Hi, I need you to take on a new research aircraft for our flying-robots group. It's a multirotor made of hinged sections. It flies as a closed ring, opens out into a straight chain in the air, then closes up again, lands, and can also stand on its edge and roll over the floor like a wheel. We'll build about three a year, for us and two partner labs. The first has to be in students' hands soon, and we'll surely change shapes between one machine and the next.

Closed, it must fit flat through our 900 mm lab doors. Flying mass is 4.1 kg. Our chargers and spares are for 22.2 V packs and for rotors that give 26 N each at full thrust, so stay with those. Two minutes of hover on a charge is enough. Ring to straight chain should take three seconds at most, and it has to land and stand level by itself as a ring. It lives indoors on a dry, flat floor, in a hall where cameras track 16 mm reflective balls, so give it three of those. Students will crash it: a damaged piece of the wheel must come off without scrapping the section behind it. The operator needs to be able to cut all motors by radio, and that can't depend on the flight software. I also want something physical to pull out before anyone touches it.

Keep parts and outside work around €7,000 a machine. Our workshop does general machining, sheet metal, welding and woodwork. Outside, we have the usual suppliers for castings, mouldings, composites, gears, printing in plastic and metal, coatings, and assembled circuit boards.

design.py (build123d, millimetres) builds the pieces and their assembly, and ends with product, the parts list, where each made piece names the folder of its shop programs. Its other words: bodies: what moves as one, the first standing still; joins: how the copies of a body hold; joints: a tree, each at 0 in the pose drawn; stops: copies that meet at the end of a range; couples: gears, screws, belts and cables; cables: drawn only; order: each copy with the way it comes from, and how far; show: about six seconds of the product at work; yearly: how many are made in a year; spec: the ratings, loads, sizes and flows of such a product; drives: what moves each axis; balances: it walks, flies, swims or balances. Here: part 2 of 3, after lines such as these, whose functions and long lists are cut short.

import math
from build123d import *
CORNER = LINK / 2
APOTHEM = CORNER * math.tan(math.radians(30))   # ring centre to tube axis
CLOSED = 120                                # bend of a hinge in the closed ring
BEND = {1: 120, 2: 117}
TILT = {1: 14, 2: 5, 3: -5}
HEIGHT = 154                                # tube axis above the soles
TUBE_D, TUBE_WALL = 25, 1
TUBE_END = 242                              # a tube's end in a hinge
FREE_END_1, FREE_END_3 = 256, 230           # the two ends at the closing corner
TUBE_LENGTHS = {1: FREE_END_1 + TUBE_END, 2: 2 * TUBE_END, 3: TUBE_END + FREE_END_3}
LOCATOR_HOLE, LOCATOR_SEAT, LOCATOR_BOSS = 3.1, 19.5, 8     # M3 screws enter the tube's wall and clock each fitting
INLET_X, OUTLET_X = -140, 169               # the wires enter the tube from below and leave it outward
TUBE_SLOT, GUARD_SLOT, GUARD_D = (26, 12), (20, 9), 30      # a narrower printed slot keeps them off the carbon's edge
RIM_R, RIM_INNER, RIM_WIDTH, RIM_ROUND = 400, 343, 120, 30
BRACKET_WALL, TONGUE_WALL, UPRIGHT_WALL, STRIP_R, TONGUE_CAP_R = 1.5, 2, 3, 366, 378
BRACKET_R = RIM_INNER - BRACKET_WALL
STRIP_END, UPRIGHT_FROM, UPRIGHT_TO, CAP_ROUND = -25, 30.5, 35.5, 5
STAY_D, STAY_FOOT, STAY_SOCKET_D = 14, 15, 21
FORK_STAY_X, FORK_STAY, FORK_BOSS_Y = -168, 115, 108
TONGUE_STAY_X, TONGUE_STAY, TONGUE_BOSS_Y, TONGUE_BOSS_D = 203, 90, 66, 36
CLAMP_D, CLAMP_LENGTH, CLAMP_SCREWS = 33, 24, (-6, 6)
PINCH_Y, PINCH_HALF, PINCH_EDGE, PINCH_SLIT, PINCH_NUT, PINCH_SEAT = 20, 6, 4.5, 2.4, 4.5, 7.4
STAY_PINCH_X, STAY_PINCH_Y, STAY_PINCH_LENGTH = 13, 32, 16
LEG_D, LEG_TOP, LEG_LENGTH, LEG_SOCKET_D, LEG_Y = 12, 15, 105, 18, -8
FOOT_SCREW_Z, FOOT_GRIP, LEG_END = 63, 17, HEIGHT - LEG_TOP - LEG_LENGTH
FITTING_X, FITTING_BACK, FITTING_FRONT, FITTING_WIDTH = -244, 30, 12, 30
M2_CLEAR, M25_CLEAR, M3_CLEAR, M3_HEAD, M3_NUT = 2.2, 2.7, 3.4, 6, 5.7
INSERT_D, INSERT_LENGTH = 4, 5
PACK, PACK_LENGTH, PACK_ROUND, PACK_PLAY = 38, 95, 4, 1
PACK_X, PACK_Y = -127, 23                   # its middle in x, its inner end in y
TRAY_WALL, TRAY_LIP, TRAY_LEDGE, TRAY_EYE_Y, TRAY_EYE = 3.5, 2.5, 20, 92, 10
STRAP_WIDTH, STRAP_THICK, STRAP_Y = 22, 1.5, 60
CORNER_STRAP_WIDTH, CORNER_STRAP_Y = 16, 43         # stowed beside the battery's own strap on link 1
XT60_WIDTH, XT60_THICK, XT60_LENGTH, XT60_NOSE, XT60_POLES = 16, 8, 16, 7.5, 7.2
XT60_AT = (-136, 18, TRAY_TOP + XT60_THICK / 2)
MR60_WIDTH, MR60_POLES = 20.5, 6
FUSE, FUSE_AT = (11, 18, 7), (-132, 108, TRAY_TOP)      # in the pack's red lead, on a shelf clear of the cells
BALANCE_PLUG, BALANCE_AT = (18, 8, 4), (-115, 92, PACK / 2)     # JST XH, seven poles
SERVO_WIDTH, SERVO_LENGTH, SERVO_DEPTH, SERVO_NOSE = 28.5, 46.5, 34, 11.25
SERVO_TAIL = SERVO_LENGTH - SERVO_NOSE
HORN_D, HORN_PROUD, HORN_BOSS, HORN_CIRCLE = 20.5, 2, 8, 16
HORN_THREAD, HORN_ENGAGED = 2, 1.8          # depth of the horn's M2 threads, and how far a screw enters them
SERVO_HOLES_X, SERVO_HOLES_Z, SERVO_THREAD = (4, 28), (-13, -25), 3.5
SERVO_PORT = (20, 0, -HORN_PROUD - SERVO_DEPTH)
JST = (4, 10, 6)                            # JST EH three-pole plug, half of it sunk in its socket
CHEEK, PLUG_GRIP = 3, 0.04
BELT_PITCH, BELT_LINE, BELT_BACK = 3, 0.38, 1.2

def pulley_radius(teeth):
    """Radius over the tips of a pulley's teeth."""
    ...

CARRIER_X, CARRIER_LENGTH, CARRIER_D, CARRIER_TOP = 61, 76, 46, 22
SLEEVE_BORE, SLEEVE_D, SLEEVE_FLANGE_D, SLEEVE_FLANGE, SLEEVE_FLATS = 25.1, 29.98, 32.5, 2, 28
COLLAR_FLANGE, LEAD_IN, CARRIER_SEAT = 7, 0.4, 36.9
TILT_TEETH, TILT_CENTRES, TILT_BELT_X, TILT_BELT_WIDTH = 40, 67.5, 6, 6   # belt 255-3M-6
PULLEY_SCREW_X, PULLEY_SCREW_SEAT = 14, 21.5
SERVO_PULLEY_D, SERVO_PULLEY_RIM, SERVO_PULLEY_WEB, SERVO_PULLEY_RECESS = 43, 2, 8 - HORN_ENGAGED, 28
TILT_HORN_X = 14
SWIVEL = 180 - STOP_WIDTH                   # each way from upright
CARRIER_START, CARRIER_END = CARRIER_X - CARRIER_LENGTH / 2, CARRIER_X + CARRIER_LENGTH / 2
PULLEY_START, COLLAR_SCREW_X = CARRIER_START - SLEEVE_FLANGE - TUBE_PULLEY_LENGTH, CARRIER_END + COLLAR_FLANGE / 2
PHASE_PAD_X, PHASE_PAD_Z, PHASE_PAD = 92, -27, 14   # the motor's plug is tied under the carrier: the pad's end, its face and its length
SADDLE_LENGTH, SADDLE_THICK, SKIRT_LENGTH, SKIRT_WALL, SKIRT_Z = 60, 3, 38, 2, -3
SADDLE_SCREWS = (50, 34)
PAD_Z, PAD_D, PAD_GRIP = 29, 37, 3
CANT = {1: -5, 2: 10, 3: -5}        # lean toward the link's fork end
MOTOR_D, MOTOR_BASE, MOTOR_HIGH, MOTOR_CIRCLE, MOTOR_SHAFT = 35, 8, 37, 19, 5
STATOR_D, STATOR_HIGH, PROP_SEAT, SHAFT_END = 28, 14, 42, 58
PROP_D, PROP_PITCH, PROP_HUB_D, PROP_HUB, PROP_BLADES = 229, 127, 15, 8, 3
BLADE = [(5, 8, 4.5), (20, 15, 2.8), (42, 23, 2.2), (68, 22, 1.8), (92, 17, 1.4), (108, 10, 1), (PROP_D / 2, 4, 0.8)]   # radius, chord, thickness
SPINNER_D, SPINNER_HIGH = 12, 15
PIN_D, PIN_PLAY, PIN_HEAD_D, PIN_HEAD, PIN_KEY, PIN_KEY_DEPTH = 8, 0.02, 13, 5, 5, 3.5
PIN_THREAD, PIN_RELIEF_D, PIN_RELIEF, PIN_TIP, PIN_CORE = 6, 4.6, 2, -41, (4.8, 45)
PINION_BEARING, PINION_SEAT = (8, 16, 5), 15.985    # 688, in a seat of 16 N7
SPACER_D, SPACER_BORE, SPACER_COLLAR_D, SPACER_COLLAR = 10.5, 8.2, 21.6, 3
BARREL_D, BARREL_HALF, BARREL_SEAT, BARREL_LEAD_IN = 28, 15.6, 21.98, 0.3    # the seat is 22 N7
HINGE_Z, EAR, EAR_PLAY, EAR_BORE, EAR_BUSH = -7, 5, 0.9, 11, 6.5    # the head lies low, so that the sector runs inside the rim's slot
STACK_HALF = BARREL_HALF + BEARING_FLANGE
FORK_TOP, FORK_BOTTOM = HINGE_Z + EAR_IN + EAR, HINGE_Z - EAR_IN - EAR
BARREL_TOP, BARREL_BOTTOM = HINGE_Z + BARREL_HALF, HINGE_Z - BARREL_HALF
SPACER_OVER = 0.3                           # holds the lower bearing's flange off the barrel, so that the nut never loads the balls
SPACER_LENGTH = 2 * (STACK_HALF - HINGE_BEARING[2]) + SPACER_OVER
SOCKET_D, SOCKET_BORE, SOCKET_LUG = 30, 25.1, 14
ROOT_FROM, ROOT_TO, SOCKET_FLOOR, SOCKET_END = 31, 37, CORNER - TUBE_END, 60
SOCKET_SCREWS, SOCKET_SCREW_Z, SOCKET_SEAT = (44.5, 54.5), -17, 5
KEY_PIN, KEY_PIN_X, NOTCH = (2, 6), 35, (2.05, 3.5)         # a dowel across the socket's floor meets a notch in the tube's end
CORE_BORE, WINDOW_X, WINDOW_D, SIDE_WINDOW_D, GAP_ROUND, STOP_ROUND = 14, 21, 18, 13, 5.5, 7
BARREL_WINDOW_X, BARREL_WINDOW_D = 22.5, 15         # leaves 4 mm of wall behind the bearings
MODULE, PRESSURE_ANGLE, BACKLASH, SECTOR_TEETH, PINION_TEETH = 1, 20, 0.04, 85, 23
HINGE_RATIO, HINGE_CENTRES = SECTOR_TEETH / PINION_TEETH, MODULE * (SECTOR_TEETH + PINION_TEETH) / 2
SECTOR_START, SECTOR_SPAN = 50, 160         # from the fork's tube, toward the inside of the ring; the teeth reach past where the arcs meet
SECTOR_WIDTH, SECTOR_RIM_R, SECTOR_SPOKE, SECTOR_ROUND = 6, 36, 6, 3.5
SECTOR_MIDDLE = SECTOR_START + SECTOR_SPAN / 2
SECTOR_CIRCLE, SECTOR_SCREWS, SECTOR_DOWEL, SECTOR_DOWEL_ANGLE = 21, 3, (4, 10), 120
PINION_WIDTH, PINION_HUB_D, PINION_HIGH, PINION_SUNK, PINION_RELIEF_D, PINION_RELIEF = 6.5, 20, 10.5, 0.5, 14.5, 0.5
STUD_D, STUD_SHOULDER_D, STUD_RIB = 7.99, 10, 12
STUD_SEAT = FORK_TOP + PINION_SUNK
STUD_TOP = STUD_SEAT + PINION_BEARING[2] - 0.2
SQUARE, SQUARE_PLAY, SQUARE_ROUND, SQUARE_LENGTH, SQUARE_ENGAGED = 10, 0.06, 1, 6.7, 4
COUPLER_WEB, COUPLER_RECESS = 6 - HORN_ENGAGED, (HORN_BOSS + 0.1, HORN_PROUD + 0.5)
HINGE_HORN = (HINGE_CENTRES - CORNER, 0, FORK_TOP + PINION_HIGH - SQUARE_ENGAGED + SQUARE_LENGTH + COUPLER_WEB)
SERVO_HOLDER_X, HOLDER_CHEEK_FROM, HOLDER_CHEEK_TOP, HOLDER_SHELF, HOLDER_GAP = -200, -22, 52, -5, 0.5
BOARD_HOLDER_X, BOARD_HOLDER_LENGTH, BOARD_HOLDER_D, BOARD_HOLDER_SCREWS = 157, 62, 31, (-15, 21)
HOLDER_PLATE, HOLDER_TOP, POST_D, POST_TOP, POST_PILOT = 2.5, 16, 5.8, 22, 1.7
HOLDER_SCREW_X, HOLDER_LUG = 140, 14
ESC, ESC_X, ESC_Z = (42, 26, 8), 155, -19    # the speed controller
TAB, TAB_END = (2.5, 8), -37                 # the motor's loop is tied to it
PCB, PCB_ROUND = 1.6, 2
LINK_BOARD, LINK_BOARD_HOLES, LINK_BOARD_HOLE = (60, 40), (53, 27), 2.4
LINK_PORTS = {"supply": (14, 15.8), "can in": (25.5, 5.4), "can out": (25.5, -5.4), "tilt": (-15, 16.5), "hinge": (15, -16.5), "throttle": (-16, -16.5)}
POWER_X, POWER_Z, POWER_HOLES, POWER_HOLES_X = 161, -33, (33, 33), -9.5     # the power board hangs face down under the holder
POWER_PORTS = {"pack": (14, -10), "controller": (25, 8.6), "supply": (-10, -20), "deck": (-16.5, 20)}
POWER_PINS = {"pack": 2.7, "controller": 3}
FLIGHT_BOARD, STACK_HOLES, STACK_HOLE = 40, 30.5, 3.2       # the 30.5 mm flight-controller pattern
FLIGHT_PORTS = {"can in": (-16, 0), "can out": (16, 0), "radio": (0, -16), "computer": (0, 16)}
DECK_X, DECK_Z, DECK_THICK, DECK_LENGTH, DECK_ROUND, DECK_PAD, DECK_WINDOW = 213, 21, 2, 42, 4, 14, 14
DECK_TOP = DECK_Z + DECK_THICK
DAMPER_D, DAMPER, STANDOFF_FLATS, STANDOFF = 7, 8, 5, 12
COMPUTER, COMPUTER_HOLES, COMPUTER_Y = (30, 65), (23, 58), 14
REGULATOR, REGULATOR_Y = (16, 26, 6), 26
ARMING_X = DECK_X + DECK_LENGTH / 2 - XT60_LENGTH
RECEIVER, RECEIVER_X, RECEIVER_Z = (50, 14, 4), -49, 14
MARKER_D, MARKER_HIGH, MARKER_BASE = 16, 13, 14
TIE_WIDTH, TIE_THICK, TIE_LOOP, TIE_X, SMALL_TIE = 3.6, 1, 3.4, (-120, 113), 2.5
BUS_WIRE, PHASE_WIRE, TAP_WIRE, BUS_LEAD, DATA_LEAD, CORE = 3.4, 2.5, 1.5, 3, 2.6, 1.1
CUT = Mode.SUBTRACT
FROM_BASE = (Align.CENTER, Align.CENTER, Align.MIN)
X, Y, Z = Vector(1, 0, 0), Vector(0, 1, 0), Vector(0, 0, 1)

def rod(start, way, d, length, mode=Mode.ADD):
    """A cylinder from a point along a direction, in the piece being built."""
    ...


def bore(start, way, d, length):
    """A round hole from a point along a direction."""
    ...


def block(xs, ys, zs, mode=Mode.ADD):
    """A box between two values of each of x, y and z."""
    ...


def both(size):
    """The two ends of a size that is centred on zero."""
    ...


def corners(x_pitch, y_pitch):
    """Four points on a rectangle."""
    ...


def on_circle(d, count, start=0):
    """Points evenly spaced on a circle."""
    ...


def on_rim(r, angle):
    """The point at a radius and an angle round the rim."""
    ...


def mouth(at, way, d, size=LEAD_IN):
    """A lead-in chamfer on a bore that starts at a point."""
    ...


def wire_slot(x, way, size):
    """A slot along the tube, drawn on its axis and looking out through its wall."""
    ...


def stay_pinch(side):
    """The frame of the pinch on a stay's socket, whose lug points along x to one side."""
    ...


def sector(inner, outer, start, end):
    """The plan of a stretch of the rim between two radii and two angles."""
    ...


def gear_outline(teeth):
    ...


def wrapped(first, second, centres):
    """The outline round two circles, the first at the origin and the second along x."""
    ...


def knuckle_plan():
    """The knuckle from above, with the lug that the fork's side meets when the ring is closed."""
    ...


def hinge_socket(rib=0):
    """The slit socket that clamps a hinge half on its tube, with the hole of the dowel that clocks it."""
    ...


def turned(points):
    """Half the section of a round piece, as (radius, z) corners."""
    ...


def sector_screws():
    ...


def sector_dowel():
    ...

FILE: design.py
def make_hinge_knuckle():
    """The hinge half on a fork end: a barrel for two flanged bearings, the stop, and the stud on which the pinion runs."""
    with BuildPart() as knuckle:
        extrude(Pos(0, 0, BARREL_BOTTOM) * knuckle_plan(), STUD_TOP - BARREL_BOTTOM, dir=Z)
        hinge_socket(STUD_TOP)
        block((-BARREL_D, SOCKET_END), both(2 * SOCKET_D), (SOCKET_D / 2, STUD_TOP), CUT)
        block((-BARREL_D, ROOT_FROM), both(2 * SOCKET_D), (BARREL_TOP, STUD_TOP), CUT)
        rod((HINGE_CENTRES, 0, SOCKET_D / 2), Z, STUD_SHOULDER_D, STUD_SEAT - SOCKET_D / 2)
        rod((HINGE_CENTRES, 0, STUD_SEAT), Z, STUD_D, STUD_TOP - STUD_SEAT)
        chamfer(knuckle.edges().sort_by(Axis.Z)[-1], BARREL_LEAD_IN)
        bore((0, 0, BARREL_BOTTOM), Z, BARREL_SEAT, 2 * BARREL_HALF)
        mouth((0, 0, BARREL_TOP), -Z, BARREL_SEAT, BARREL_LEAD_IN)
        mouth((0, 0, BARREL_BOTTOM), Z, BARREL_SEAT, BARREL_LEAD_IN)
        bore((BARREL_WINDOW_X, 0, BARREL_BOTTOM), Z, BARREL_WINDOW_D, 2 * BARREL_HALF)
        bore((BARREL_WINDOW_X, -SOCKET_D, HINGE_Z), Y, SIDE_WINDOW_D, 2 * SOCKET_D)
    return knuckle.part


def pin_outline():
    """The pin's outside as (radius, z), from its threaded tip up to its head."""
    r, thread, relief, head = (PIN_D - PIN_PLAY) / 2, PIN_THREAD / 2, PIN_RELIEF_D / 2, PIN_HEAD_D / 2
    shoulder, seat = FORK_BOTTOM + 0.5, FORK_TOP + SECTOR_WIDTH
    return [(thread - 0.7, PIN_TIP), (thread, PIN_TIP + 0.7), (thread, shoulder - PIN_RELIEF), (relief, shoulder - PIN_RELIEF),
            (relief, shoulder), (r - LEAD_IN, shoulder), (r, shoulder + LEAD_IN), (r, seat), (head, seat),
            (head, seat + PIN_HEAD - LEAD_IN), (head - LEAD_IN, seat + PIN_HEAD)]


def make_hinge_pin():
    """A key in its head holds it while its nut, at 2.5 N m, clamps sector, inner rings, spacer and bush into one stack."""
    points = pin_outline()
    top = points[-1][1]
    with BuildPart() as pin:
        revolve(turned(points + [(0, top), (0, PIN_TIP)]), Axis.Z)
        with BuildSketch(Plane.XY.offset(top)):
            RegularPolygon(PIN_KEY / 2, 6, major_radius=False)
        extrude(amount=-PIN_KEY_DEPTH, mode=CUT)
        bore((0, 0, top), -Z, *PIN_CORE)
    return pin.part


def make_bearing_spacer():
    """Its collar keeps it within 0.2 of the barrel's axis until the pin is in. The upper bearing is pressed home on its flange,
    the lower one by both its rings until it meets the spacer."""
    with BuildPart() as spacer:
        Cylinder(SPACER_D / 2, SPACER_LENGTH)
        Cylinder(SPACER_COLLAR_D / 2, SPACER_COLLAR)
        Hole(SPACER_BORE / 2)
        for side in (-1, 1):
            mouth((0, 0, side * SPACER_LENGTH / 2), -side * Z, SPACER_BORE, BARREL_LEAD_IN)
    return spacer.part


def make_ear_bush():
    """Slides in the lower ear and closes the gap with which the knuckle goes in, so that no shim is needed."""
    with BuildPart() as bush:
        Cylinder((EAR_BORE - PIN_PLAY) / 2, EAR_BUSH, align=FROM_BASE)
        chamfer(bush.edges().sort_by(Axis.Z)[-1], LEAD_IN)
        Hole(PIN_D / 2)
        mouth((0, 0, EAR_BUSH), -Z, PIN_D, BARREL_LEAD_IN)
    return bush.part


def fan(inner, outer, start, end):
    """A stretch of a ring between two angles that count from the sector's middle."""
    return sector(inner, outer, 90 - SECTOR_MIDDLE + start, 90 - SECTOR_MIDDLE + end)


def sector_blank():
    """Hub and fan of the sector, over the tips of its teeth."""
    with BuildSketch() as blank:
        Circle(SOCKET_D / 2)
        add(fan(PIN_D, MODULE * (SECTOR_TEETH + 2) / 2, *both(SECTOR_SPAN)))
        fillet(blank.vertices().filter_by(lambda v: abs(Vector(v).length - SOCKET_D / 2) < 0.01 and abs(v.Y) > 0.01), SECTOR_ROUND)
    return blank.sketch


def sector_window(side):
    """One of two windows between three spokes."""
    with BuildSketch() as window:
        add(fan(SOCKET_D / 2 + 1, SECTOR_RIM_R, *sorted((0, side * SECTOR_SPAN / 2))))
        for angle, width in ((0, SECTOR_SPOKE), (side * SECTOR_SPAN / 2, 2 * SECTOR_SPOKE)):
            Rectangle(2 * SECTOR_RIM_R, width, rotation=SECTOR_MIDDLE - angle, mode=CUT)
        fillet(window.vertices(), SECTOR_ROUND)
    return window.sketch


def make_hinge_sector():
    """Screwed and dowelled to the fork; its spigot passes through the upper ear and bears on the inner ring."""
    with BuildPart() as gear:
        with BuildSketch():
            add(sector_blank())
            add(gear_outline(SECTOR_TEETH), mode=Mode.INTERSECT)
            for side in (-1, 1):
                add(sector_window(side), mode=CUT)
            with Locations(sector_screws()):
                Circle(M3_CLEAR / 2, mode=CUT)
            with Locations(sector_dowel()):
                Circle(SECTOR_DOWEL[0] / 2, mode=CUT)
        extrude(amount=SECTOR_WIDTH)
        rod((0, 0, 0), -Z, EAR_BORE - PIN_PLAY, EAR + EAR_PLAY)
        chamfer(gear.edges().sort_by(Axis.Z)[0], LEAD_IN)
        Hole(PIN_D / 2)
        mouth((0, 0, SECTOR_WIDTH), -Z, PIN_D)
    return gear.part


def make_hinge_pinion():
    """Runs on a ball bearing in the plane of its teeth, which takes their whole force: 380 N at stall, of the 590 N that it bears."""
    seat = PINION_SUNK + PINION_BEARING[2]
    with BuildPart() as pinion:
        extrude(gear_outline(PINION_TEETH), PINION_WIDTH)
        Cylinder(PINION_HUB_D / 2, PINION_HIGH, align=FROM_BASE)
        bore((0, 0, 0), Z, PINION_SEAT, seat)
        mouth((0, 0, 0), Z, PINION_SEAT, BARREL_LEAD_IN)
        bore((0, 0, seat), Z, PINION_RELIEF_D, PINION_RELIEF)
        block(both(SQUARE), both(SQUARE), (0, PINION_HIGH), CUT)
    return pinion.part


def coupler_square():
    with BuildSketch() as square:
        RectangleRounded(SQUARE - SQUARE_PLAY, SQUARE - SQUARE_PLAY, SQUARE_ROUND)
    return square.sketch


def make_horn_coupler():
    """Screwed to the hinge servo's horn; its loose square passes torque to the pinion, and no side load back."""
    with BuildPart() as coupler:
        Cylinder(HORN_D / 2, COUPLER_WEB, align=FROM_BASE)
        with Locations(on_circle(HORN_CIRCLE, 4)):
            Hole(M2_CLEAR / 2)
        extrude(coupler_square(), COUPLER_WEB + SQUARE_LENGTH)
        chamfer(coupler.edges().group_by(Axis.Z)[-1], LEAD_IN)
        bore((0, 0, 0), Z, *COUPLER_RECESS)
    return coupler.part


# ================================================================ decks and boards
def deck_plan(width, middle, pitches, hole):
    """A deck: four holes for its load, two for the clamp and one to lighten it."""
    with BuildSketch() as plan:
        with Locations((0, middle)):
            RectangleRounded(DECK_LENGTH, width, DECK_ROUND)
            with Locations(corners(*pitches)):
                Circle(hole / 2, mode=CUT)
        with Locations([(TONGUE_STAY_X + x - DECK_X, 0) for x in CLAMP_SCREWS]):
            Circle(M3_CLEAR / 2, mode=CUT)
        with Locations((DECK_WINDOW * 2 / 3, middle * 2)):
            Circle(DECK_WINDOW / 2, mode=CUT)
    return plan.sketch


def make_board_deck():
    """Carries a board on the tongue clamp"""
    with BuildPart() as deck:
        extrude(deck_plan(FLIGHT_BOARD, 0, (STACK_HOLES, STACK_HOLES), M3_CLEAR), DECK_THICK)
    return deck.part


def make_computer_deck():
    with BuildPart() as deck:
        extrude(deck_plan(COMPUTER[1] + 2, COMPUTER_Y, COMPUTER_HOLES, M25_CLEAR), DECK_THICK)
    return deck.part


def board_plan(size, pitches, hole, shift=0):
    with BuildSketch() as plan:
        RectangleRounded(*size, PCB_ROUND)
        with Locations([(x + shift, y) for x, y in corners(*pitches)]):
            Circle(hole / 2, mode=CUT)
    return plan.sketch


def make_link_board():
    """One on each link: 12 V for the servos, 5 V for the logic, CAN node, throttle output and lamp."""
    with BuildPart() as board:
        extrude(board_plan(LINK_BOARD, LINK_BOARD_HOLES, LINK_BOARD_HOLE), PCB)
    return board.part


def make_power_board():
    """One on each link: the pack's inlet, the switch that the arming line works, bulk capacitors and a fuse for each thin lead."""
    with BuildPart() as board:
        extrude(board_plan(LINK_BOARD, POWER_HOLES, LINK_BOARD_HOLE, POWER_HOLES_X), PCB)
        for port, d in POWER_PINS.items():
            with Locations(POWER_PORTS[port]), GridLocations(0, XT60_POLES, 1, 2):
                Hole(d / 2)
    return board.part


def make_flight_board():
    """Inertial sensor and attitude loop; master of the CAN bus."""
    with BuildPart() as board:
        extrude(board_plan((FLIGHT_BOARD, FLIGHT_BOARD), (STACK_HOLES, STACK_HOLES), STACK_HOLE), PCB)
    return board.part


# ================================================================ bought parts
def make_tube(d, length):
    """Carbon tube along z."""
    with BuildPart() as tube:
        Cylinder(d / 2, length, align=FROM_BASE)
        Hole(d / 2 - TUBE_WALL)
    return tube.part


def make_link_tube(k):
    """A link's tube, in the link's frame. Its holes, slots and notches are cut in one jig, and place all that it carries."""
    start = -FREE_END_1 if k == 1 else -TUBE_END
    holes = [(FORK_STAY_X, Z), (PULLEY_SCREW_X, Y), (COLLAR_SCREW_X, Y), (HOLDER_SCREW_X, Y), *((TONGUE_STAY_X + x, Z) for x in CLAMP_SCREWS)]
    with BuildPart() as tube:
        rod((start, 0, 0), X, TUBE_D, TUBE_LENGTHS[k])
        bore((start, 0, 0), X, TUBE_D - 2 * TUBE_WALL, TUBE_LENGTHS[k])
        for x, way in holes + [(FITTING_X, -Y)] * (k == 1):
            bore((x, 0, 0), way, LOCATOR_HOLE, TUBE_D)
        for x, way in ((INLET_X, -Z), (OUTLET_X, Y)):
            extrude(wire_slot(x, way, TUBE_SLOT), TUBE_D, mode=CUT)
        for side in {1: [1], 2: [-1, 1], 3: [-1]}[k]:
            block((side * TUBE_END, side * (TUBE_END - NOTCH[1])), both(NOTCH[0]), (0, TUBE_D), CUT)
    return tube.part


def make_leg():
    with BuildPart() as leg:
        add(make_tube(LEG_D, LEG_LENGTH))
        bore((-LEG_D, 0, FOOT_SCREW_Z - LEG_END), X, M2_CLEAR, 2 * LEG_D)
    return leg.part


def make_motor_stator():
    """Base, bearing tube and wound core of the outrunner."""
    with BuildPart() as stator:
        Cylinder(MOTOR_D / 2, MOTOR_BASE, align=FROM_BASE)
        chamfer(stator.edges().sort_by(Axis.Z)[0], 2)
        rod((0, 0, MOTOR_BASE), Z, 12, STATOR_HIGH + 8)
        with BuildSketch(Plane.XY.offset(MOTOR_BASE + 5)):
            Circle(STATOR_D / 2)
            with PolarLocations(STATOR_D / 2, 12):
                Rectangle(9, 1.6, mode=CUT)
        extrude(amount=STATOR_HIGH)
        Hole(MOTOR_SHAFT / 2 + 0.03)
        for x, y in on_circle(MOTOR_CIRCLE, 4, 45):
            bore((x, y, 0), Z, 3, MOTOR_BASE - 2)
    return stator.part


def make_motor_bell():
    """The vented bell with its magnets and shaft."""
    r, low, shoulder = MOTOR_D / 2, MOTOR_BASE + 0.6, MOTOR_HIGH - 5
    gap, shaft = STATOR_D / 2 + 0.4, MOTOR_SHAFT / 2
    with BuildPart() as bell:
        revolve(turned([(0, 0.5), (shaft, 0.5), (shaft, shoulder - 1.8), (gap, shoulder - 1.8), (gap, low), (r, low), (r, shoulder),
                        (r - 6, MOTOR_HIGH), (6, MOTOR_HIGH), (6, PROP_SEAT), (shaft, PROP_SEAT), (shaft, SHAFT_END), (0, SHAFT_END)]), Axis.Z)
        for x, y in on_circle(22, 6):
            bore((x, y, shoulder - 2), Z, 6, 8)
    return bell.part


def make_propeller(hand):
    """Three blades of constant pitch; hand is 1 or -1."""
    with BuildPart() as blade:
        for r, chord, thick in BLADE:
            twist = min(math.degrees(math.atan(PROP_PITCH / (2 * math.pi * r))), 38)
            with BuildSketch(Plane.YZ.offset(r)):
                with Locations((0, PROP_HUB / 2)):
                    Ellipse(chord / 2, thick / 2, rotation=hand * twist)
        loft()
    with BuildPart() as propeller:
        Cylinder(PROP_HUB_D / 2, PROP_HUB, align=FROM_BASE)
        with PolarLocations(0, PROP_BLADES):
            add(blade.part)
        Hole(MOTOR_SHAFT / 2 + 0.02)
    return propeller.part


def make_spinner():
    """The pointed propeller nut, with a hole for its tommy bar."""
    r = SPINNER_D / 2
    with BuildPart() as nut:
        revolve(turned([(0, 0), (r, 0), (r, 3), (r - 2, 10), (0.8, SPINNER_HIGH), (0, SPINNER_HIGH)]), Axis.Z)
        bore((0, 0, 0), Z, MOTOR_SHAFT, SHAFT_END - PROP_SEAT - PROP_HUB + 1)
        bore((-r, 0, 11), X, 2, SPINNER_D)
    return nut.part


def make_servo_case():
    """The output points along +z, and the horn's face is z = 0."""
    with BuildPart() as case:
        block((-SERVO_NOSE, SERVO_TAIL), both(SERVO_WIDTH), (-HORN_PROUD, -HORN_PROUD - SERVO_DEPTH))
        chamfer(case.edges().filter_by(Axis.Z), 2)
        bore((0, 0, 0), -Z, HORN_D + 0.1, 2 * HORN_PROUD + 0.1)
        bore((0, 0, 0), -Z, HORN_BOSS + 0.06, 14)
        with Locations(SERVO_PORT):
            Box(JST[0] - PLUG_GRIP, *JST[1:], mode=CUT)
        for side in (-1, 1):
            for x in SERVO_HOLES_X:
                for z in SERVO_HOLES_Z:
                    bore((x, side * SERVO_WIDTH / 2, z), -side * Y, 2.5, SERVO_THREAD + 0.5)
    return case.part


def make_servo_horn():
    with BuildPart() as horn:
        rod((0, 0, 0), -Z, HORN_D, 2 * HORN_PROUD)
        rod((0, 0, HORN_PROUD), -Z, HORN_BOSS, 14 + HORN_PROUD)
        for x, y in on_circle(HORN_CIRCLE, 4):
            bore((x, y, 0), -Z, 2, HORN_THREAD + 0.5)
    return horn.part


def make_belt(first, second, centres, width):
    radii = pulley_radius(first), pulley_radius(second)
    with BuildPart() as belt:
        extrude(wrapped(*(r + BELT_BACK for r in radii), centres), width / 2, both=True)
        extrude(wrapped(*radii, centres), width / 2, both=True, mode=CUT)
    return belt.part


def make_ring(bore_d, outside, width, flange_d=0, flange=0):
    """A bearing ring, washer or damper, standing on z = 0."""
    with BuildPart() as ring:
        Cylinder(outside / 2, width, align=FROM_BASE)
        if flange:
            rod((0, 0, width), -Z, flange_d, flange)
        Hole(bore_d / 2)
    return ring.part


def make_insert():
    """A brass heat-set insert, sunk from z = 0."""
    with BuildPart() as insert:
        rod((0, 0, 0), -Z, INSERT_D, INSERT_LENGTH)
        Hole(3 / 2)
    return insert.part


def make_battery():
    with BuildPart() as pack:
        block(both(PACK), (0, PACK_LENGTH), both(PACK))
        fillet(pack.edges(), PACK_ROUND)
    return pack.part


def make_strap(width):
    """A hook-and-loop strap round the battery and its tray."""
    with BuildPart() as strap:
        with BuildSketch(Plane.XZ):
            RectangleRounded(PACK + TRAY_WALL + 2 * STRAP_THICK, PACK + 2 * STRAP_THICK, 2 * STRAP_THICK)
            RectangleRounded(PACK + TRAY_WALL, PACK, STRAP_THICK, mode=CUT)
        extrude(amount=-width)
    return strap.part


def shell_section(width, inset):
    """The keyed outline of an XT60 or MR60 shell, across y."""
    with BuildSketch(Plane.XZ) as shell:
        Rectangle(width - 2 * inset, XT60_THICK - 2 * inset)
        chamfer(shell.vertices().group_by(Axis.X)[-1], 2.5 - inset)
    return shell.sketch


def make_socket(width):
    """Wires leave at y = 0."""
    with BuildPart() as socket:
        extrude(shell_section(width, 0), XT60_LENGTH, dir=Y)
        extrude(Pos(0, XT60_LENGTH, 0) * shell_section(width, 0.9), XT60_NOSE, dir=-Y, mode=CUT)
    return socket.part


def make_plug(width):
    """Its grip begins at y = 0."""
    with BuildPart() as plug:
        extrude(shell_section(width, 0), XT60_LENGTH / 2, dir=Y)
        extrude(shell_section(width, 0.9 - PLUG_GRIP / 2), XT60_NOSE, dir=-Y)
    return plug.part


def make_module(length, width, high, edge=1):
    """A plug or a sleeved electronic module, lying on z = 0."""
    with BuildPart() as module:
        Box(length, width, high, align=FROM_BASE)
        if edge:
            fillet(module.edges().filter_by(Axis.X), edge)
    return module.part


def make_computer():
    """A single-board computer with its finned sink and sockets."""
    with BuildPart() as computer:
        extrude(board_plan(COMPUTER, COMPUTER_HOLES, M25_CLEAR), PCB)
        block(both(20), both(26), (PCB, PCB + 9))
        for x in (-6, -2, 2, 6):
            block((x - 1.2, x + 1.2), both(26), (PCB + 3, PCB + 9), CUT)
        for y in (-19, 19):
            block((-COMPUTER[0] / 2, -7), (y - 4.5, y + 4.5), (PCB, PCB + 3.2))
    return computer.part


def make_standoff():
    with BuildPart() as standoff:
        with BuildSketch():
            RegularPolygon(STANDOFF_FLATS / 2, 6, major_radius=False)
            Circle(2.5 / 2, mode=CUT)
        extrude(amount=STANDOFF)
    return standoff.part


def make_marker():
    """A reflective ball on its self-adhesive post."""
    with BuildPart() as marker:
        revolve(turned([(0, 0), (MARKER_BASE / 2, 0), (MARKER_BASE / 2, 2), (2.5, 5), (2.5, MARKER_HIGH), (0, MARKER_HIGH)]), Axis.Z)
        with Locations((0, 0, MARKER_HIGH)):
            Sphere(MARKER_D / 2)
    return marker.part


def make_cable_tie():
    """Round the tube and one lead, which lies toward +x."""
    centres = (TUBE_D + TIE_LOOP) / 2
    with BuildPart() as tie:
        extrude(wrapped(TUBE_D / 2 + TIE_THICK, TIE_LOOP / 2 + TIE_THICK, centres), TIE_WIDTH / 2, both=True)
        block(both(5), (TUBE_D / 2, TUBE_D / 2 + 4.5), both(TIE_WIDTH + 1))
        extrude(wrapped(TUBE_D / 2, TIE_LOOP / 2, centres), TIE_WIDTH, both=True, mode=CUT)
    return tie.part


def make_small_tie(length, width):
    """Round a flat bundle of that section, about z, with its head at +x."""
    with BuildPart() as tie:
        with BuildSketch():
            RectangleRounded(length + 2 * TIE_THICK, width + 2 * TIE_THICK, TIE_THICK)
            Rectangle(length, width, mode=CUT)
        extrude(amount=SMALL_TIE / 2, both=True)
        block((length / 2 + TIE_THICK / 2, length / 2 + 4), both(4), both(SMALL_TIE + 1))
    return tie.part


PLUG_TIE = (MR60_WIDTH, 2 + XT60_THICK + CORE + 0.2)        # round the pad's bridge, the socket and the servo's lead
TAB_TIE = (TAB[1], TAB[0] + PHASE_WIRE + 0.2)               # round the tab and the three phases
HEADS = {"ISO4762": {2: (3.8, 2, 1.5), 2.5: (4.5, 2.5, 2), 3: (5.5, 3, 2.5), 4: (7, 4, 3)},      # head, its height, key
         "ISO7380": {2.5: (4.7, 1.4, 1.5), 3: (5.7, 1.65, 2)},
         "ISO7380-2": {3: (6.9, 1.65, 2)},
         "TAPPING": {2.2: (4.2, 1.8, 1.4)}}


def make_screw(standard, d, length):
    head, high, key = HEADS[standard][d]
    with BuildPart() as screw:
        Cylinder(head / 2, high, align=FROM_BASE)
        chamfer(screw.edges().sort_by(Axis.Z)[-1], 0.25 if standard == "ISO4762" else high * 0.65)
        rod((0, 0, 0), -Z, d, length)
        with BuildSketch(Plane.XY.offset(high)):
            RegularPolygon(key / 2, 6, major_radius=False)
        extrude(amount=-high * 0.55, mode=CUT)
    return screw.part


def make_set_screw(d, length):
    with BuildPart() as screw:
        rod((0, 0, 0), -Z, d, length)
        with BuildSketch():
            RegularPolygon(d / 4, 6, major_radius=False)
        extrude(amount=-2, mode=CUT)
    return screw.part


def make_dowel(d, length):
    with BuildPart() as dowel:
        Cylinder(d / 2, length, align=FROM_BASE)
        chamfer(dowel.edges().filter_by(GeomType.CIRCLE), d / 10)
    return dowel.part


def make_nut(d, flats, high, collar=0):
    with BuildPart() as nut:
        with BuildSketch():
            RegularPolygon(flats / 2, 6, major_radius=False)
        extrude(amount=high)
        if collar:
            rod((0, 0, high), Z, flats - 0.6, collar)
        Hole(d / 2)
    return nut.part


# ================================================================ where everything goes
# Screws in metal threads take thread locker; "glue" is toughened epoxy unless a comment says otherwise.
PLACES, BODIES, JOINS, CABLES = {}, {"link 2": []}, [], []
JOINTS, COUPLES, DRIVES, STOPS, ORDER = [], [], [], [], []
STANDING, RING_CENTRE = Pos(0, APOTHEM, HEIGHT), Pos(0, -APOTHEM, 0)
FRAME = {"link 2": STANDING,
         "link 1": STANDING * Pos(-CORNER, 0, 0) * Rot(0, 0, BEND[1]) * Pos(-CORNER, 0, 0),
         "link 3": STANDING * Pos(CORNER, 0, 0) * Rot(0, 0, -BEND[2]) * Pos(CORNER, 0, 0)}
FRAME |= {f"carrier {k}": FRAME[f"link {k}"] * Rot(angle, 0, 0) for k, angle in TILT.items()}
MOTOR_AT = {k: Pos(CARRIER_X, 0, PAD_Z) * Rot(0, -cant, 0) for k, cant in CANT.items()}
TILT_SERVO_AT = Location(Plane((TILT_HORN_X, 0, -TILT_CENTRES), x_dir=Z, z_dir=-X))
HINGE_SERVO_AT = Location(Plane(HINGE_HORN, x_dir=X, z_dir=-Z))
FLIP = Rot(180, 0, 0)
POWER_AT = Pos(POWER_X, 0, POWER_Z) * FLIP
PHASE_SOCKET_AT = Pos(PHASE_PAD_X, 0, PHASE_PAD_Z - XT60_THICK / 2) * Rot(0, 0, 90)
POWER_SOCKET_AT = POWER_AT * Pos(*POWER_PORTS["pack"], PCB + XT60_THICK / 2) * Rot(0, 0, -90)
ARMING_AT = Pos(ARMING_X, 0, DECK_TOP + XT60_THICK / 2) * Rot(0, 0, -90)
TAB_X = BOARD_HOLDER_X - BOARD_HOLDER_LENGTH / 2
HAND = {1: "Left", 2: "Right", 3: "Left"}       # the outer rotors turn clockwise, and drag tightens their left-hand nuts


def facing(at, way):
    """The place of a round part at a point, with its z along a direction."""
    return Location(Plane(at, z_dir=way))


def point(place, at=(0, 0, 0)):
    return [round(v, 3) for v in (place * Pos(*at)).position]


def direction(place, way):
    return [round(v, 5) for v in (place * Pos(*way)).position - place.position]


def put(name, body, place):
    """Adds a copy of a piece to a body, and gives the copy's name."""
    PLACES.setdefault(name, []).append(place)
    copy = f"{name}-{len(PLACES[name])}"
    BODIES.setdefault(body, []).append(copy)
    return copy


def join(how, first, *others):
    JOINS.extend([first, other, how] for other in others)

class Bench:
    """A group of pieces in the order in which they go together; directions are in its own frame."""

    def __init__(self, name, body, frame):
        self.name, self.body, self.frame, self.steps = name, body, frame, []

    def move(self, copies, way=None, travel=40):
        self.steps.append({"put": copies, **({"from": direction(self.frame, way), "travel": travel} if way else {})})

    def fit(self, name, place=Location(), way=None, travel=40, body=None):
        return self.fit_all(name, [place], way, travel, body)[0]

    def fit_all(self, name, places, way=None, travel=40, body=None):
        copies = [put(name, body or self.body, self.frame * place) for place in places]
        self.move(copies, way, travel)
        return copies

    def fit_unit(self, names, place, moving, way=None, travel=40):
        """A bought unit: its first part stays on this body, its second on another."""
        copies = [put(name, body, self.frame * place) for name, body in zip(names, (self.body, moving))]
        self.move(copies, way, travel)
        return copies

    def wrap(self, name, place, how):
        copy = put(name, self.body, self.frame * place)
        self.steps.append({"put": [copy], "in_place": how})
        return copy

    def aside(self, name, place=Location(), body=None):
        return Bench(f"{self.name} {name}", body or self.body, self.frame * place)

    def take(self, group, way=None, travel=40):
        self.steps.append({"group": group.name, "steps": group.steps})
        self.move([f"@{group.name}"], way, travel)

    def pinch(self, lug, screws):
        """Lock nuts and flanged screws of a printed clamp, at 0.15 N m: 9 MPa under the flange, which PA12 bears for good."""
        nut_side = Vector(direction(lug, Z))
        self.fit_all("Lock nut M3", [lug * Pos(x, 0, PINCH_NUT) for x in screws], nut_side, 60)
        self.fit_all("Flange screw M3x16", [lug * Pos(x, 0, -PINCH_HALF) * FLIP for x in screws], -nut_side, 60)

    def clamp(self, name, x, tube, screws=CLAMP_SCREWS, turn=0, locators=()):
        """Slides a printed clamp on from the nearer end of the tube, and draws it shut; locators are the seats of its inserts."""
        clamp = self.fit(name, Pos(x, 0, 0), math.copysign(1, x) * X, CORNER + 60 - abs(x))
        for seat in locators:
            way = Vector(direction(seat, Z))
            join("press", clamp, self.fit("Insert M3", seat, way))      # knurled and melted in
            if name != "Tongue clamp":
                self.fit("Screw M3x8", seat, way)
        self.pinch(Rot(turn, 0, 0) * Pos(x, -PINCH_Y, 0), screws)
        join("clamp", clamp, tube)
        return clamp

    def plug(self, name, socket, place):
        """Pushes a power plug into its socket."""
        plug = self.fit(name, place * Pos(0, XT60_LENGTH, 0), Vector(direction(place, Y)), 12)
        join("press", socket, plug)     # sprung contacts

    def servo(self, kind, place, horn_body, way, turn=0):
        """Pushes a servo between its cheeks and plugs its lead in."""
        case, horn = put(f"{kind} servo", self.body, self.frame * place), put(f"{kind} servo horn", horn_body, self.frame * place * Rot(0, 0, turn))
        self.move([case, horn], way, 60)
        back = Vector(direction(place, -Z))
        join("press", self.fit("Servo plug", place * Pos(SERVO_PORT) * Pos(0, 0, -JST[2] / 2), back, 70), case)      # a lock ramp
        return case, horn

    def cheek_screws(self, place, holes, washer=0):
        for side in (-1, 1):
            way = Vector(direction(place, side * Y))
            seats = [place * facing((x, side * (SERVO_WIDTH / 2 + CHEEK), z), side * Y) for x, z in holes]
            if washer:
                self.fit_all("Washer M2.5", seats, way, 20)
            self.fit_all("Screw M2.5x6", [seat * Pos(0, 0, washer) for seat in seats], way, 20)


def hinge_joint(name, on, moves, place, axis=Z, **more):
    JOINTS.append({"name": name, "type": "hinge", "on": on, "moves": moves, "at": point(place), "axis": direction(place, axis), **more})


def build_tilt_unit(k, link, tube):
    """Carrier, motor and servo, between two sleeves on the tube."""
    carrier_body, rotor_body, horn_body = f"carrier {k}", f"rotor {k}", f"tilt horn {k}"
    unit = link.aside("tilt unit", Rot(TILT[k], 0, 0), carrier_body)
    carrier = unit.fit("Carrier", Pos(CARRIER_X, 0, 0))
    for side in (-1, 1):
        seat = facing((CARRIER_X + side * CARRIER_LENGTH / 2, 0, 0), -side * X)
        rings = unit.fit_unit(["Tilt bearing outer", "Tilt bearing inner"], seat, link.body, side * X)
        join("press", carrier, rings[0])
    inserts = [Pos(CARRIER_X + x, y, CARRIER_TOP) for x, y in corners(*SADDLE_SCREWS)]
    join("press", carrier, *unit.fit_all("Insert M3", inserts, Z))     # knurled and melted in

    head = unit.aside("motor", MOTOR_AT[k])
    head.fit("Middle saddle" if k == 2 else "Outer saddle", MOTOR_AT[k].inverse() * Pos(CARRIER_X, 0, 0))
    motor = head.fit_unit([f"{HAND[k]} motor stator", f"{HAND[k]} motor bell"], Location(), rotor_body, Z)
    head.fit_all("Screw M3x8", [Pos(x, y, -PAD_GRIP) * FLIP for x, y in on_circle(MOTOR_CIRCLE, 4, 45)], -Z)
    unit.take(head, Z)
    unit.fit_all("Screw M3x8", [Pos(0, 0, SADDLE_THICK) * place for place in inserts], Z, 80)

    servo = unit.servo("Tilt", TILT_SERVO_AT, horn_body, -Z)
    unit.cheek_screws(TILT_SERVO_AT, [(SERVO_HOLES_X[1], z) for z in SERVO_HOLES_Z], washer=0.5)
    socket = unit.fit("Phase socket", PHASE_SOCKET_AT, -Z)
    tie_at = Plane((PHASE_PAD_X - PHASE_PAD / 2, 0, PHASE_PAD_Z + 2 - PLUG_TIE[1] / 2), x_dir=Y, z_dir=X)
    join("tie", unit.wrap("Plug tie", Location(tie_at), "tied"), socket, carrier)
    unit.plug("Phase plug", socket, PHASE_SOCKET_AT)

    along = lambda x, way=X: Location(Plane((x, 0, 0), x_dir=Y, z_dir=way))
    hub = link.aside("fixed pulley")
    sleeve = hub.fit("Pulley sleeve", along(CARRIER_START))
    tube_pulley = hub.fit("Tube pulley", along(PULLEY_START), -X)
    pin, jack = (facing(PULLEY_SCREW_X * X + PULLEY_SCREW_SEAT * way, way) for way in (Y, -Z))
    join("press", tube_pulley, hub.fit("Insert M3", pin, Y), hub.fit("Insert M3", jack, -Z))      # knurled and melted in
    link.take(hub, -X, CORNER + 40)
    link.fit("Button screw M3x10", pin, Y)
    link.fit("Set screw M3x8", facing((PULLEY_SCREW_X, 0, -SLEEVE_FLATS / 2 - 8), -Z), -Z)
    link.take(unit, X, CORNER)
    link.fit("Bearing collar", along(CARRIER_END, -X), X, CORNER)
    link.fit("Button screw M3x5", facing((COLLAR_SCREW_X, SLEEVE_FLANGE_D / 2, 0), Y), Y)
    drive = Bench("tilt drive", carrier_body, unit.frame)
    drive.steps = link.steps
    belt = drive.wrap("Tilt belt", Location(Plane((TILT_BELT_X, 0, 0), x_dir=-Z, z_dir=X)), "threaded")     # over the tube's end
    servo_pulley = drive.fit("Servo pulley", TILT_SERVO_AT, -X, body=horn_body)
    drive.fit_all("Screw M2x8", [TILT_SERVO_AT * Pos(x, y, SERVO_PULLEY_WEB) for x, y in on_circle(HORN_CIRCLE, 4)], -X, body=horn_body)
    join("glue", tube, sleeve)

    hinge_joint(f"tilt {k}", link.body, carrier_body, link.frame * Pos(CARRIER_X, 0, 0), X, range=[-SWIVEL - TILT[k], SWIVEL - TILT[k]])
    for side in (-1, 1):
        STOPS.append({"joint": f"tilt {k}", "at": side * SWIVEL - TILT[k], "between": [carrier, tube_pulley]})
    hinge_joint(horn_body, carrier_body, horn_body, unit.frame * TILT_SERVO_AT)
    hinge_joint(rotor_body, carrier_body, rotor_body, unit.frame * MOTOR_AT[k])
    COUPLES.append({"follows": horn_body, "drive": f"tilt {k}", "between": [servo_pulley, tube_pulley], "belt": belt})
    DRIVES.append({"joint": f"tilt {k}", "by": servo, "rated": 0.55, "peak": 2.8, "speed": 460})      # a fifth of stall, less the belt's loss
    DRIVES.append({"joint": rotor_body, "by": motor, "rated": 0.3, "peak": 0.45, "speed": 14300 * 6})


def build_deck(k, link):
    """Link 2 carries the flight board. Link 3 carries the computer, whose weight offsets the hinges', and the arming key."""
    screws = [Pos(TONGUE_STAY_X + x, 0, DECK_Z) for x in CLAMP_SCREWS]
    if k == 1:
        link.fit_all("Button screw M3x10", screws, Z, 60)
        return
    if k == 2:
        plate, post, screw, high, load = "Board deck", "Damper", "Button screw M3x5", DAMPER, "Flight board"
        middle, pitches = 0, (STACK_HOLES, STACK_HOLES)
    else:
        plate, post, screw, high, load = "Computer deck", "Standoff", "Button screw M2.5x6", STANDOFF, "Computer"
        middle, pitches = COMPUTER_Y, COMPUTER_HOLES
    holes = lambda z: [Pos(DECK_X + x, middle + y, z) for x, y in corners(*pitches)]
    deck = link.aside("deck")
    base = deck.fit(plate, Pos(DECK_X, 0, DECK_Z))
    deck.fit_all(post, holes(DECK_TOP), Z)
    deck.fit_all(screw, [place * FLIP for place in holes(DECK_Z)], -Z)
    if k == 3:
        socket = deck.fit("Arming socket", ARMING_AT, Z)
        join("glue", base, socket)
        join("glue", base, deck.fit("Regulator", Pos(DECK_X, REGULATOR_Y, DECK_TOP), Z))       # foam tape
        deck.plug("Arming key", socket, ARMING_AT)
    link.take(deck, Z)
    link.fit_all("Button screw M3x12", [Pos(0, 0, DECK_THICK) * place for place in screws], Z, 60)
    link.fit(load, Pos(DECK_X, middle, DECK_TOP + high), Z)
    link.fit_all(screw, holes(DECK_TOP + high + PCB), Z)


def build_holder(link, tube):
    """The speed controller and the two boards of a link."""
    holder = link.clamp("Board holder", BOARD_HOLDER_X, tube, BOARD_HOLDER_SCREWS, locators=[facing((HOLDER_SCREW_X, LOCATOR_SEAT, 0), Y)])
    join("glue", holder, link.fit("Speed controller", Pos(ESC_X, 0, ESC_Z - ESC[2]), X, 140))      # foam tape
    join("tie", link.wrap("Lead tie", Pos(TAB_X + TAB[0] - TAB_TIE[1] / 2, 0, TAB_END + 2 + SMALL_TIE / 2) * Rot(0, 0, -90), "tied"), holder)
    power = link.aside("power", POWER_AT)
    board, socket = power.fit("Power board"), power.fit("Power socket", POWER_AT.inverse() * POWER_SOCKET_AT, Z)
    join("solder", board, socket)
    link.take(power, -Z)
    link.fit_all("Board screw", [POWER_AT * Pos(POWER_HOLES_X + x, y, PCB) for x, y in corners(*POWER_HOLES)], -Z)
    link.plug("Power plug", socket, POWER_SOCKET_AT)
    link.fit("Link board", Pos(BOARD_HOLDER_X, 0, POST_TOP), Z)
    link.fit_all("Board screw", [Pos(BOARD_HOLDER_X + x, y, POST_TOP + PCB) for x, y in corners(*LINK_BOARD_HOLES)], Z)


def build_hinge_half(link, name, side, top, tube, parts):
    """Clamps a hinge half, with the parts that it brings, on one end of a tube; 1.2 N m on each screw holds 27 N m of twist."""
    place = Pos(side * CORNER, 0, 0) * Rot(0, 0, 90 + 90 * side)
    half = link.aside(name.lower(), place)
    piece = half.fit(name)
    join("press", piece, half.fit("Dowel 2x6", Pos(KEY_PIN_X, 0, top - KEY_PIN[1]), Z))
    found = parts(half, piece)
    half.fit_all("Screw M4x12", [facing((x, SOCKET_SEAT, SOCKET_SCREW_Z), Y) for x in SOCKET_SCREWS], Y)
    link.take(half, side * X, 60)
    join("clamp", piece, tube)
    return piece, found


def fork_parts(half, fork):
    join("press", fork, half.fit("Dowel 4x10", Pos(*sector_dowel(), FORK_TOP - EAR + 0.5), Z))
    gear = half.fit("Hinge sector", Pos(0, 0, FORK_TOP), Z)
    half.fit_all("Screw M3x10", [Pos(x, y, FORK_TOP + SECTOR_WIDTH) for x, y in sector_screws()], Z)
    return gear


def knuckle_parts(parent):
    def parts(half, knuckle):
        middle = Pos(0, 0, HINGE_Z - SPACER_OVER / 2)
        for side, turn in ((1, Location()), (-1, FLIP)):
            rings = half.fit_unit(["Hinge bearing outer", "Hinge bearing inner"], middle * turn * Pos(0, 0, SPACER_LENGTH / 2), parent, side * Z)
            join("press", knuckle, rings[0])
            if side > 0:
                half.fit("Bearing spacer", middle, -Z, body=parent)
    return parts


def build_hinge_drive(n, link):
    """The greased pinion on its stud, then the servo with its coupler; gives servo and pinion."""
    horn_body, turn = f"hinge horn {n}", (180 - BEND[n]) * HINGE_RATIO
    gear = link.aside("pinion", Pos(HINGE_HORN[0], 0, FORK_TOP) * Rot(0, 0, turn), horn_body)
    pinion = gear.fit("Hinge pinion")
    rings = gear.fit_unit(["Pinion bearing outer", "Pinion bearing inner"], Pos(0, 0, PINION_SUNK), link.body, -Z)
    join("press", pinion, rings[0])
    link.take(gear, Z, 60)
    drive, turned_horn = link.aside("hinge drive", HINGE_SERVO_AT), Rot(0, 0, -turn)
    servo = drive.servo("Hinge", Location(), horn_body, None, -turn)
    drive.fit("Horn coupler", turned_horn, Z, body=horn_body)
    drive.fit_all("Screw M2x6", [turned_horn * Pos(x, y, COUPLER_WEB) for x, y in on_circle(HORN_CIRCLE, 4)], Z, body=horn_body)
    link.take(drive, Z, 60)
    link.cheek_screws(HINGE_SERVO_AT, [(x, SERVO_HOLES_Z[0]) for x in SERVO_HOLES_X])
    return servo, pinion


def build_link(k):
    """One link with its arc, legs and electrics; gives its bench and what the hinges need of it."""
    link = Bench(f"link {k}", f"link {k}", FRAME[f"link {k}"])
    tube = link.fit(f"Tube of link {k}")
    build_tilt_unit(k, link, tube)
    if k == 3:
        saddle = link.fit("Receiver saddle", Pos(RECEIVER_X, 0, 0), Z, 90)
        join("glue", saddle, tube, link.fit("Receiver", Pos(RECEIVER_X, 0, RECEIVER_Z), Z, 90))       # foam tape
    for x, way in zip(TIE_X, (Z, Y)):
        join("tie", link.wrap("Cable tie", Location(Plane((x, 0, 0), x_dir=way, z_dir=X)), "tied"), tube)

    build_holder(link, tube)
    tongue_clamp = link.clamp("Tongue clamp", TONGUE_STAY_X, tube, locators=[Pos(TONGUE_STAY_X + x, 0, DECK_Z) for x in CLAMP_SCREWS])
    battery_clamp = link.clamp("Battery clamp", FORK_STAY_X, tube, locators=[Pos(FORK_STAY_X, 0, LOCATOR_SEAT)])
    socket = link.fit("Bus socket", Pos(XT60_AT), Z)
    join("glue", battery_clamp, socket)

    found = {}
    if k == 1:
        fitting = link.clamp("End fitting", FITTING_X, tube, turn=-90, locators=[facing((FITTING_X, -LOCATOR_SEAT, 0), -Y)])
    else:
        link.clamp("Servo holder", SERVO_HOLDER_X, tube)
        found["knuckle"], _ = build_hinge_half(link, "Hinge knuckle", -1, SOCKET_D / 2, tube, knuckle_parts(f"link {k - 1}"))
        found["servo"], found["pinion"] = build_hinge_drive(k - 1, link)
    if k == 3:
        join("glue", tube, link.fit("End cap", Pos(FREE_END_3, 0, 0), X))
    else:
        found["fork"], found["sector"] = build_hinge_half(link, "Hinge fork", 1, FORK_TOP, tube, fork_parts)

    rim = link.aside("rim")
    arc = rim.fit("Rim arc", RING_CENTRE)
    join("glue", arc, rim.fit("Rim floor", RING_CENTRE, -Z))
    brackets = []
    for end, x, clamp in (("Fork", FORK_STAY_X, battery_clamp), ("Tongue", TONGUE_STAY_X, tongue_clamp)):
        brackets.append(rim.fit(f"{end} bracket", RING_CENTRE, -Y, 120))
        stay = rim.fit(f"{end} stay", facing((x, STAY_FOOT, 0), Y), -Y, 60)
        join("glue", stay, brackets[-1])
        join("clamp", clamp, stay)
    join("glue", arc, *brackets)
    link.take(rim, Y, 160)
    for x in (FORK_STAY_X, TONGUE_STAY_X):
        link.pinch(Pos(x, 0, 0) * stay_pinch(math.copysign(1, x)) * Pos(0, -STAY_PINCH_X, 0), [0])
    build_deck(k, link)

    # It lands with the hinges opened 80 degrees at most. All feet lie parallel to link 1
    legs = {1: [(FITTING_X, 0), (TONGUE_STAY_X, 0)], 2: [], 3: [(FORK_STAY_X, CLOSED / 2), (TONGUE_STAY_X, CLOSED / 2)]}[k]
    for x, turn in legs:
        y = 0 if x == FITTING_X else LEG_Y
        stand = link.aside(f"leg at {x}", Pos(x, y, -HEIGHT) * Rot(0, 0, turn))
        foot, leg = stand.fit("Foot"), stand.fit("Leg", Pos(0, 0, LEG_END), Z, 50)
        stand.fit("Screw M2x20", facing((-FOOT_GRIP / 2, 0, FOOT_SCREW_Z), -X), -X)
        stand.fit("Nut M2", facing((FOOT_GRIP / 2, 0, FOOT_SCREW_Z), X), X)
        link.take(stand, -Z)
        join("glue", leg, foot, fitting if x == FITTING_X else battery_clamp if x == FORK_STAY_X else tongue_clamp)
    if k == 2:      # the markers stick by their own pads
        for bracket, angle, wall in zip(brackets, (-45, (UPRIGHT_FROM + UPRIGHT_TO) / 2), (BRACKET_WALL, UPRIGHT_WALL)):
            join("glue", bracket, link.fit("Marker", RING_CENTRE * Pos(on_rim(BRACKET_R + 9, angle) + (RIM_WIDTH / 2 + wall) * Z), Z))
        join("glue", found["servo"][0], link.fit("Marker", HINGE_SERVO_AT * Pos(SERVO_TAIL - 6, 0, SERVO_PORT[2]) * FLIP, Z))

    pack = link.fit("Battery", Pos(PACK_X, PACK_Y, 0), X, 45)
    join("glue", battery_clamp, link.fit("Pack fuse", Pos(FUSE_AT), Z))      # hook-and-loop pads
    join("glue", pack, link.fit("Balance plug", Pos(BALANCE_AT) * Rot(0, 0, 90), Z))
    strap = link.wrap("Battery strap", Pos(PACK_X - TRAY_WALL / 2, STRAP_Y, 0), "wound")
    join("tie", strap, pack, battery_clamp)                         # hook and loop
    link.plug("Battery plug", socket, Pos(XT60_AT))
    if k == 1:      # stowed here; on the ground it ties the two legs at the open corner
        join("tie", link.wrap("Corner strap", Pos(PACK_X - TRAY_WALL / 2, CORNER_STRAP_Y, 0), "wound"), pack, battery_clamp)
    return link, found


def build_robot():
    links = {k: build_link(k) for k in (1, 2, 3)}
    robot = Bench("robot", "link 2", STANDING)
    robot.steps = ORDER
    robot.take(links[2][0])
    for n, outer in ((2, 3), (1, 1)):       # each link comes along the knuckle's tube, straight into mesh
        (parent, of_parent), (child, of_child) = links[n], links[n + 1]
        robot.frame, robot.body = child.frame * Pos(-CORNER, 0, 0), parent.body
        robot.take(links[outer][0], X if outer > n else -X, 200)
        bush = HINGE_Z - STACK_HALF - SPACER_OVER - EAR_BUSH
        robot.fit("Hinge pin", Location(), Z, 80)
        robot.fit("Ear bush", Pos(0, 0, bush), -Z)
        robot.fit("Washer M6", Pos(0, 0, bush) * FLIP, -Z)
        robot.fit("Lock nut M6", Pos(0, 0, bush - 1.6) * FLIP, -Z)
        hinge_joint(f"hinge {n}", "link 2", f"link {outer}", robot.frame, -Z if n == 1 else Z, range=[BEND[n] - CLOSED, BEND[n]])
        # The stop bears the 12 N m with which the floor closes a rolling ring, and the servo is homed on it; the controller limits the opening.
        # A hinge that swings open without power ends on the foam arcs, with its pinion still in mesh
        STOPS.append({"joint": f"hinge {n}", "at": BEND[n] - CLOSED, "between": [of_child["knuckle"], of_parent["fork"]]})
        hinge_joint(f"hinge horn {n}", child.body, f"hinge horn {n}", child.frame * HINGE_SERVO_AT)
        COUPLES.append({"follows": f"hinge horn {n}", "drive": f"hinge {n}", "ratio": -HINGE_RATIO, "between": [of_child["pinion"], of_parent["sector"]]})
        # Rated is a fifth of stall, less 3% in the gears; rolling asks 2.8 N m, and full thrust turned outward 8.6
        DRIVES.append({"joint": f"hinge {n}", "by": of_child["servo"], "rated": 2.9, "peak": 14.7, "speed": 75})
    for k in (1, 2, 3):     # the propellers go on last
        robot.frame, robot.body = FRAME[f"carrier {k}"] * MOTOR_AT[k], f"rotor {k}"
        robot.fit(f"{HAND[k]} propeller", Pos(0, 0, PROP_SEAT) * Rot(0, 0, 20), Z)
        robot.fit(f"{HAND[k]} spinner", Pos(0, 0, PROP_SEAT + PROP_HUB), Z)


build_robot()


# ================================================================ harness
RED_WIRE, BLACK_WIRE, WHITE_WIRE, YELLOW_WIRE = "#b3242c plastic", "black rubber", "#e6e2dc plastic", "#d9b23a plastic"
PAIR = (RED_WIRE, BLACK_WIRE)
SERVO_CORES = (BLACK_WIRE, RED_WIRE, WHITE_WIRE)      # ground, 12 V or 5 V, data
SUPPLY_CORES = (RED_WIRE, RED_WIRE, BLACK_WIRE, BLACK_WIRE, RED_WIRE, WHITE_WIRE)       # servos, ground, logic, arming line
BOARD_TOP, ESC_MIDDLE, STACK_TOP, POWER_FACE = POST_TOP + PCB, ESC_Z - ESC[2] / 2, DECK_TOP + DAMPER + PCB, POWER_Z - PCB


def wires(d, finishes, *stretches):
    """Wires that run side by side. A stretch is a body and its points in that link's frame;
    the fourth item of a point is the step from one wire to the next."""
    for n, finish in enumerate(finishes):
        across = n - (len(finishes) - 1) / 2
        through = [[body, point(FRAME[body], Vector(*p[:3]) + across * (p[3] if p[3:] else Vector(0.7, 0.7, 0.4) * d))]
                   for body, points in stretches for p in points]
        CABLES.append({"d": d, "finish": finish, "through": through})


def plugged(x, y, z, rise=9):
    """A lead that stands up from an upright socket."""
    return [(x, y, z), (x, y, z + rise / 2), (x, y, z + rise)]


def link_port(name):
    x, y = LINK_PORTS[name]
    return plugged(BOARD_HOLDER_X + x, y, BOARD_TOP)


def flight_port(name):
    x, y = FLIGHT_PORTS[name]
    return plugged(DECK_X + x, y, STACK_TOP)


def power_port(name, high, deep):
    """A lead that leaves a side socket of the power board."""
    x, y = POWER_PORTS[name]
    return [(POWER_X + x, -y - out * math.copysign(1, y), POWER_FACE - high) for out in (-deep, 0, 4)]


def through_tube(lane, back=0, step=None):
    """In at the inlet, past the tilt unit and out at the outlet. The lane lies beside the slots' middle; back sets a lead behind the power pair.
    Leads are drawn through before their last plug goes on."""
    x, out = INLET_X + 1 - back, OUTLET_X + 2 - back
    points = [(x - 3, lane, -18), (x, lane, -12), (x + 7, lane, back - 4), (x + 24, lane, back - 2), (0, lane - back / 2, back - 2),
              (out - 24, -back, lane), (out - 7, 3 - back / 2, lane), (out, 12, lane), (out + 2, 18, lane)]
    return [(*p, (Y if n < 5 else Z) * step) for n, p in enumerate(points)] if step else points


def wire_battery(link):
    """The pack's leads, the red one by way of the fuse, and its balance lead."""
    x, y, z = XT60_AT
    end, plug_end = PACK_Y + PACK_LENGTH, y + 1.5 * XT60_LENGTH
    fuse_x, fuse_y, fuse_z = Vector(FUSE_AT) + Z * FUSE[2] / 2
    over_pack = lambda x: [(x, end, 3), (x, end + 8, 4.5), (x - 2, end + 16, 14)]
    to_plug = lambda side: [(x + side * XT60_POLES / 2, plug_end + along, z) for along in (10, 0)]
    wires(BUS_WIRE, [RED_WIRE], (link, [*over_pack(-117), (fuse_x + 4, end + 9, fuse_z - 1), (fuse_x, fuse_y + FUSE[1] / 2, fuse_z)]))
    wires(BUS_WIRE, [RED_WIRE], (link, [(fuse_x, fuse_y - FUSE[1] / 2, fuse_z), (fuse_x, 79, z), *to_plug(1)]))
    wires(BUS_WIRE, [BLACK_WIRE], (link, [*over_pack(-122), (-137, end + 11, 23), (-142, 112, z), (-142, 90, z), *to_plug(-1)]))
    x, y, z = Vector(BALANCE_AT) + Z * BALANCE_PLUG[2] / 2
    loop = [(-112, end, 10), (-112, end + 6, 14), (-113, end + 5, 28), (x, y + 19, 29), (x, y + BALANCE_PLUG[0] / 2 + 3, z + 1), (x, y + BALANCE_PLUG[0] / 2, z)]
    wires(CORE, (RED_WIRE, YELLOW_WIRE, BLACK_WIRE), (link, [(*p, X * CORE) for p in loop]))


def wire_power(link):
    """From the battery's socket round the tube and through it to the power board, and from there to the speed controller and the link board."""
    x, y, z = XT60_AT
    poles = -X * XT60_POLES
    plug = point(POWER_SOCKET_AT, (0, 1.5 * XT60_LENGTH, 0))
    wires(BUS_WIRE, PAIR, (link, [(x, y, z, poles), (x - 1, 3, z - 1, poles), (x - 6, -15, 14, poles), (x - 12, -21, -6, X * -5),
                                  (x - 14, -13, -23, Vector(-3, -2, -1)), (x - 11, -3, -26, Y * -4), *through_tube(0, step=-3.6),
                                  (179, 27, -6, Vector(0, -2, -3)), (192, 27, -17, Y * -4), (211, 23, -22, Y * -4), (222, 17, -30, Y * -4),
                                  (219, 11, -38, Y * -5), (plug[0] + 8, *plug[1:], Y * -XT60_POLES), (*plug, Y * -XT60_POLES)]))
    x, y = POWER_PORTS["controller"]
    leads = [(ESC_X + ESC[0] / 2, 1 - y, ESC_MIDDLE), (POWER_X + x - 3.5, 1.2 - y, ESC_MIDDLE - 2), (POWER_X + x, 0.8 - y, POWER_Z + 3.5), (POWER_X + x, -y, POWER_Z)]
    wires(BUS_WIRE, PAIR, (link, [(*p, Y * -XT60_POLES) for p in leads]))
    ends = power_port("supply", 3, 8), link_port("supply")[::-1]
    between = [(152, 31, -28), (153, 34, -5), (157, 33, 20), (167, 28, 36), (171, 21, 38)]
    wires(TAP_WIRE, SUPPLY_CORES, (link, [*((*p, X * 2.5) for p in ends[0]), *((*p, X * 1.7) for p in between), *((*p, X * 2.5) for p in ends[1])]))
